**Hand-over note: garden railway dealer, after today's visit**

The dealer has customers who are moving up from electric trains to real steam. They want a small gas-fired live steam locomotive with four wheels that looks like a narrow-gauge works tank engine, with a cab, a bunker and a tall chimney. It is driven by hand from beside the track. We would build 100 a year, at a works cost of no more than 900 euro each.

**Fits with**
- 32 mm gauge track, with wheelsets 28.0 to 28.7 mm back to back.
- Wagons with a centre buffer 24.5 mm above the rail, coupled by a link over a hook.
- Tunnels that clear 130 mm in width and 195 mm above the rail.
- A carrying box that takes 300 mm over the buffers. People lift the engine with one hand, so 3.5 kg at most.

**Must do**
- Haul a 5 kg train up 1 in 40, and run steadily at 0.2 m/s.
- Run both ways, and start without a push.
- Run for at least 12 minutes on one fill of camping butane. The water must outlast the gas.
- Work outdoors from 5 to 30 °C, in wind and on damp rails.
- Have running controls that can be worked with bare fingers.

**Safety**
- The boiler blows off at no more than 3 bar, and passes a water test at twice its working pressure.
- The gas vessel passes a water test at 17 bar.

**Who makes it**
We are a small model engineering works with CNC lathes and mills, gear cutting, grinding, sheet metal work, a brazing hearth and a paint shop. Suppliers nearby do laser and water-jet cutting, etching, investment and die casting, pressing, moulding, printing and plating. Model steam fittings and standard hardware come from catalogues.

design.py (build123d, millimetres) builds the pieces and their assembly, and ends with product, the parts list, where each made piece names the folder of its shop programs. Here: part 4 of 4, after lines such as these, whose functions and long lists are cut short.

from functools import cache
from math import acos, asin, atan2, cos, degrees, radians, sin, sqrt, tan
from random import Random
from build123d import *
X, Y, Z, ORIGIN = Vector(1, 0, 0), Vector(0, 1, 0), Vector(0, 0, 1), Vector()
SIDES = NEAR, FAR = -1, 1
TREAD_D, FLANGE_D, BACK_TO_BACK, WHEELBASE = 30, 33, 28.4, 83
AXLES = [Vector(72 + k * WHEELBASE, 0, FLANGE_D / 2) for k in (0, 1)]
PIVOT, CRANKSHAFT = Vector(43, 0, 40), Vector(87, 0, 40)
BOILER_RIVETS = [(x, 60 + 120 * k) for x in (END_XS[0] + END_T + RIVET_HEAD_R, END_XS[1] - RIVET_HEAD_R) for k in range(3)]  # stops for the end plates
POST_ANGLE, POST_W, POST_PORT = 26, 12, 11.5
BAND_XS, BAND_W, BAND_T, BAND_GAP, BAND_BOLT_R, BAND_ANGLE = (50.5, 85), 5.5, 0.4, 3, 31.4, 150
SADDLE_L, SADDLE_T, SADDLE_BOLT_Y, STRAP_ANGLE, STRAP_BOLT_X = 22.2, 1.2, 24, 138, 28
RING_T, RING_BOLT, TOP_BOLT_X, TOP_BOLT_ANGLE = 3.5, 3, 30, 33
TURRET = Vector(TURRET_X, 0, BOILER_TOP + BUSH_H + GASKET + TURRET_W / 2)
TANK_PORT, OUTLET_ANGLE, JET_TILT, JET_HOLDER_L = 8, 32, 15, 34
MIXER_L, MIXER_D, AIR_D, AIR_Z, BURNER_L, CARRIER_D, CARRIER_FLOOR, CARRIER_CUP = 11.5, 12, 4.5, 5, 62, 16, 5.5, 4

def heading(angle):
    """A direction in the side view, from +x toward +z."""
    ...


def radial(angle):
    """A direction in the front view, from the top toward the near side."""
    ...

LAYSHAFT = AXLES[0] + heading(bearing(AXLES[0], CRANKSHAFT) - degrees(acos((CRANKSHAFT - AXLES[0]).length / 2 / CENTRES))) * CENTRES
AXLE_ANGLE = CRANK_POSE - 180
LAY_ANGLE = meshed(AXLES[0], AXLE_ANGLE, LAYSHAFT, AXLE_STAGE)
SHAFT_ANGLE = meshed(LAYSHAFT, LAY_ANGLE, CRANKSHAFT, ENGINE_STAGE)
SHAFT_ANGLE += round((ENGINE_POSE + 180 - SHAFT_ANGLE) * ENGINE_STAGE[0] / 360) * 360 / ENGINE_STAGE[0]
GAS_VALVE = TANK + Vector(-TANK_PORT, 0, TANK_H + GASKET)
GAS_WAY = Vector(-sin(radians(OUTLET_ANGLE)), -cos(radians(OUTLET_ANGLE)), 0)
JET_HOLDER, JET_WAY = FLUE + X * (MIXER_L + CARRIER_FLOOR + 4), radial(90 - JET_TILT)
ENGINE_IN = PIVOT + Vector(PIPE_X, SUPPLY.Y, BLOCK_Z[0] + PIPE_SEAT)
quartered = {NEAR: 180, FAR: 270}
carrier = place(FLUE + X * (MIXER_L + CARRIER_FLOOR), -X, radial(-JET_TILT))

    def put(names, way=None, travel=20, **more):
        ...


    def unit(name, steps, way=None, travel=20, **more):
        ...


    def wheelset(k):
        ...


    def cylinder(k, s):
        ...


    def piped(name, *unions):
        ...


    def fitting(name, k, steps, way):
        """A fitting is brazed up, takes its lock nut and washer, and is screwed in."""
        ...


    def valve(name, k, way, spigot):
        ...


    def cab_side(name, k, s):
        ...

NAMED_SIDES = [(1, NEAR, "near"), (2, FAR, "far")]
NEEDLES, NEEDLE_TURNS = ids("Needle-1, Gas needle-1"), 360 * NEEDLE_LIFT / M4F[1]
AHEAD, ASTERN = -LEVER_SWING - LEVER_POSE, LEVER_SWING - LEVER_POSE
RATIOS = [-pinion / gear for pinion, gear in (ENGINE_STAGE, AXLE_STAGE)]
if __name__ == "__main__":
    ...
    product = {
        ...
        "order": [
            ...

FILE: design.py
            *unit("layshaft", [put("Layshaft-1"), put("Lay gear-1", -Y, 40), put("Pinion-1", Y, 40), put("Gear screw-2..3", heading(LAY_ANGLE))], LAYSHAFT - AXLES[0]),
            *unit("rear wheelset", wheelset(2), X),
            *[step for k, s, side in NAMED_SIDES for step in unit(f"{side} frame", [
                put(f"Frame-{k}"), put(f"Axle bush-{3 * k - 2}..{3 * k}, Corner angle-{k}, Corner angle-{k + 2}", Y * -s), put(f"Frame bolt-{4 * k - 3}..{4 * k}", Y * s)], Y * s)],
            put("Stretcher-1..2", Z), put("Stretcher bolt-1..2", -Y), put("Stretcher bolt-3..4", Y),
            *[step for k, e, name in ((1, -1, "Front beam"), (2, 1, "Rear beam")) for step in (
                put(f"{name}-1", X * e), put(f"{name} bolt-1..4, Buffer flange-{k}", X * e),
                *unit(f"buffer {k}", [put(f"Buffer stock-{k}"), put(f"Buffer head-{k}", X * e), put(f"Hook-{k}", Z)], X * e), put(f"Buffer nut-{k}", path=[X * -e * 7, Z * -30]))],
            *[step for k, s, _ in NAMED_SIDES for step in (
                put(f"Fly crank-{k}, Fly crank-{k + 2}", Y * s), put(f"Crank screw-{k}, Crank screw-{k + 2}", -heading(AXLE_ANGLE + quartered[s])),
                put(f"Coupling rod-{k}", Y * s), put(f"Crankpin-{k}, Crankpin-{k + 2}", Y * s))],
            *unit("engine", [
                put("Engine block-1"), put("Exhaust pipe-1", Z), *unit("engine pipe", [put("Engine pipe-1"), put("Union body-1", Z)], path=[Z * -3, Y * 40]), put("Oil cup-1..2", Z),
                put("Engine pinion-1", X), put("Crankshaft-1", -Y, 30), put("Pinion screw-1", heading(SHAFT_ANGLE)), *cylinder(1, NEAR), *cylinder(2, FAR),
                *unit("reverser", [put("Reversing disc-1"), put("Reversing lever-1", -X)], -X), put("Port spring-3", -X), put("Reverser stud-1", -X, 25),
                put("Engine hanger-1", Z, 75), put("Block bolt-1..2", Z)], path=[(CRANKSHAFT - LAYSHAFT) * 0.1, Z * 40]),
            *[step for k, s, _ in NAMED_SIDES for step in (put(f"Hanger bolt-{2 * k - 1}..{2 * k}, Port spring-{k}", Y * s), put(f"Spring cap-{k}", Y * s))],
            put("Footplate-1", path=[Z * 16, X * 40]), put("Deck-1", path=[Z * 5, Y * -3, Z * 15, Y * 3, Z * 60]), put("Handle screw-1", X, 6), put("Handle-1", -X), put("Step-1..2", -Z), put("Step bolt-1..4", Z),
            *unit("saddle", [put("Saddle-1"), *[put(f"Saddle strap-{k}", -radial(-s * STRAP_ANGLE), 5) for k, s, _ in NAMED_SIDES]], Z, 60), put("Saddle screw-1..2", Z, 8),
            *unit("boiler", [
                put("Barrel-1"), *[put(f"Boiler rivet-{k}", radial(angle), 5) for k, (_, angle) in enumerate(BOILER_RIVETS, 1)],
                put("Tube plate-1", -X, 40), put("Backhead-1", X), put("Flue-1", X, 130), put("Boiler bush-3", X), put("Boiler bush-1..2, Filler bush-1, Chimney skirt-1, Dome foot-1..2", Z),
                *[put(f"Strap nut-{k}", path=[radial(-s * STRAP_ANGLE) * -3, X * -15]) for k, s, _ in NAMED_SIDES],
                put("Chimney-1, Dome pin-1..2", Z), put("Gauge post-1", radial(POST_ANGLE)), put("Boiler foot-1", -Z),
                put("Boiler band-1..2", in_place="opened"), put("Band bolt-1..2", radial(BAND_ANGLE - 90), 8), put("Band nut-1..2", radial(BAND_ANGLE + 90), 4),
                put("Lamp iron-1", -X), put("Lamp bolt-1", -X),
                *unit("smokebox front", [
                    put("Smokebox ring-1"), put("Crossbar-1", X), put("Hinge lug-1..2", -X), put("Dart-1", X),
                    *unit("door", [put("Door-1"), put("Hinge strap-1..2", -X), put("Door rivet-1..4", -X)], -X), put("Hinge pin-1", Z, 35),
                    put("Dart spring-1", -X), put("Door wheel-1", -X), put("Wheel nut-2", -X)], -X),
                *[put(f"Smokebox {name}-{k}", Y * s) for k, s, _ in NAMED_SIDES for name in ("washer", "bolt")], *[put(name, radial(TOP_BOLT_ANGLE)) for name in ("Smokebox washer-3", "Top bolt-1")],
                put("Filler seal-1, Copper washer-6..7", Z), put("Filler plug-1", Z),
                *unit("safety valve", [put("Safety valve body-1"), *[put(f"Safety {name}-1", Z, 25) for name in ("ball", "spring", "stop ring", "valve cap")]], Z),
                *[step for k, name, way in ((1, "Upper", -Z), (2, "Lower", Z)) for step in (
                    *fitting(f"glass fitting {k}", k + 3, [put(f"{name} glass body-1"), put(f"{name} glass stem-1", -X)], X),
                    put(f"Glass washer-{k}, Glass seal-{k}", way, 5), put(f"Glass nut-{k}", way, 8))],
                put("Gauge glass-1", Z, 55), put("Copper washer-9", Z), put("Plug-1", Z),
                *unit("turret", [put("Turret-1"), put("Spigot-3", X), put("Copper washer-10", Y), put("Plug-2", Y), *valve("regulator", 1, X, 2), put("Regulator knob-1", X), put("Knob screw-1", -Y)], Z),
                put("Copper washer-8", Z), put("Banjo bolt-1", Z),
                *unit("burner", [put("Burner body-1"), put("Burner tube-1", -X)], X, 70), put("Burner screw-1", Y),
                *unit("siphon", piped("Siphon-1", 1, 5), X, 30), put("Pressure gauge-1", X)], Z, 100),
            *[put(f"Strap bolt-{k}", radial(-s * STRAP_ANGLE), 3.5) for k, s, _ in NAMED_SIDES], put("Foot screw-1..2", -Z), put("Foot nut-1..2", Z, 5),
            *unit("steam pipe", piped("Steam pipe-1", 3, 4), Z, 60), put("Dome pad-1", Z),
            *unit("lubricator", [
                put("Dome-1"), put("Dome lid-1", Z), put("Oil tube-1", -Y, 40), *unit("oil pipe", piped("Oil pipe-1", 2), Y), *fitting("elbow", 3, [put("Elbow-1"), put("Spigot-1", -Z)], -Y),
                put("Cap seal-1", Z), put("Dome cap-1", Z), put("Drain seal-1", Y, 5), put("Drain screw-1", Y), put("Dome screw-3", -Y)], Z, 50),
            put("Dome screw-1", -X, 5), put("Dome screw-2", X, 5),
            *unit("bunker front", [put("Bunker front-1"), put("Lug-5, Lug-10..11", X)], X, 45), put("Floor bolt-5", -Z),
            *unit("jet", [put("Jet holder-1"), put("Jet carrier-1", -X), put("Gas jet-1", -X)], path=[X * (CARRIER_CUP + 0.5), Y * 90]), put("Jet screw-1", radial(-JET_TILT), 4),
            *unit("gas tank", [
                put("Tank shell-1"), put("Tank base-1", -Z), put("Tank lid-1", Z), *valve("gas valve", 2, Z, 4), put("Filler washer-1", Z), put("Gas filler-1", Z, 25),
                put("Handwheel-1", Z), put("Wheel nut-1", Z), *unit("gas pipe", piped("Gas pipe-1", 6, 7), GAS_WAY)], path=[JET_WAY * 4.5, Z * 110]),
            put("Floor screw-1..2", -Z), put("Floor nut-1", Z),
            *cab_side("Near cab side", 1, NEAR), *cab_side("Far cab side", 2, FAR),
            *[step for k, s, side in NAMED_SIDES for step in unit(f"{side} bunker side", [
                put(f"{side.title()} bunker side-1"), put(f"Lug-{k + 2}", -X), put(f"Corner trim-{k + 2}", Y * s), put(f"Bunker bead-{k}, Bunker rivet-{4 * k - 3}..{4 * k}", Y * s)], Y * s, 60)],
            *[put(f"Floor bolt-{k}, Floor bolt-{k + 2}", path=[Z * -6, Y * s * 25]) for k, s, _ in NAMED_SIDES],
            *unit("coal rail", [put("Coal rail-1"), put("Rail rivet-1..4", -Y), put("Rail rivet-5..8", Y)], Z, 45), put("Body bolt-7..8", X), put("Rail nut-1..2", -X, 3),
            *unit("upper cab", [put("Upper cab-1"), *[put(f"Doorway bead-{k}, Upper corner trim-{k}", Y * s) for k, s, _ in NAMED_SIDES],
                                *unit("whistle", [put("Whistle pipe-1"), put("Whistle-1", Z)], -X), put("Whistle collar-1", X), put("Window ring-1..2", -X), put("Window glass-1..2", X)], Z, 70),
            put("Body bolt-1..2", -X, 6), put("Body bolt-3, Body bolt-5", -Y), put("Body bolt-4, Body bolt-6", Y), put("Coal-1", path=[Z * 16.5, GAS_WAY * -50]),
            *unit("roof", [put("Roof-1"), put("Roof rib-1..2", -Z), put("Gutter-1", -Y), put("Gutter-2", Y), put("Roof vent-1, Roof stub-1", Z, 40)], Z, 40),
        ],
        "show": [{"move": {"gas valve": 180}, "seconds": 0.5}, {"move": {"reverser": AHEAD, "regulator": 720}, "seconds": 0.8}, {"move": {"crankshaft": -2160}, "seconds": 2.6, "steady": True},
                 {"move": {"reverser": ASTERN}, "seconds": 0.6}, {"move": {"crankshaft": -720}, "seconds": 1.8, "steady": True}],
        "spec": {
            "size": [271, 118, 174], "grams": 2920, "hot": {"Burner tube-1": 600, "Burner body-1": 130},
            "loads": [{"in": "Barrel-1", "bar": 2.7}, {"in": "Tank shell-1", "bar": 17}],
            # 5 N at the rail, from the mean torque at 1.7 bar before friction
            "work": [{"drive": "crankshaft", "by": "fluid", "out": "front axle", "travel": 360 * RATIOS[0] * RATIOS[1], "newtons": 5 * TREAD_D / 2, "rated": 60}],
            "flows": [{"of": "steam", "bar": 2.7, "in": TURRET - Z * 9, "out": ENGINE_IN - Z, "open": {"regulator": 720}, "shut": {"regulator": 0}, "bore": 1.3},
                      {"of": "butane", "bar": 4, "in": GAS_VALVE - Z * 3, "out": carrier.position - X * 1.5, "open": {"gas valve": NEEDLE_TURNS}, "shut": {"gas valve": 0}, "bore": 0.8}]},
    }
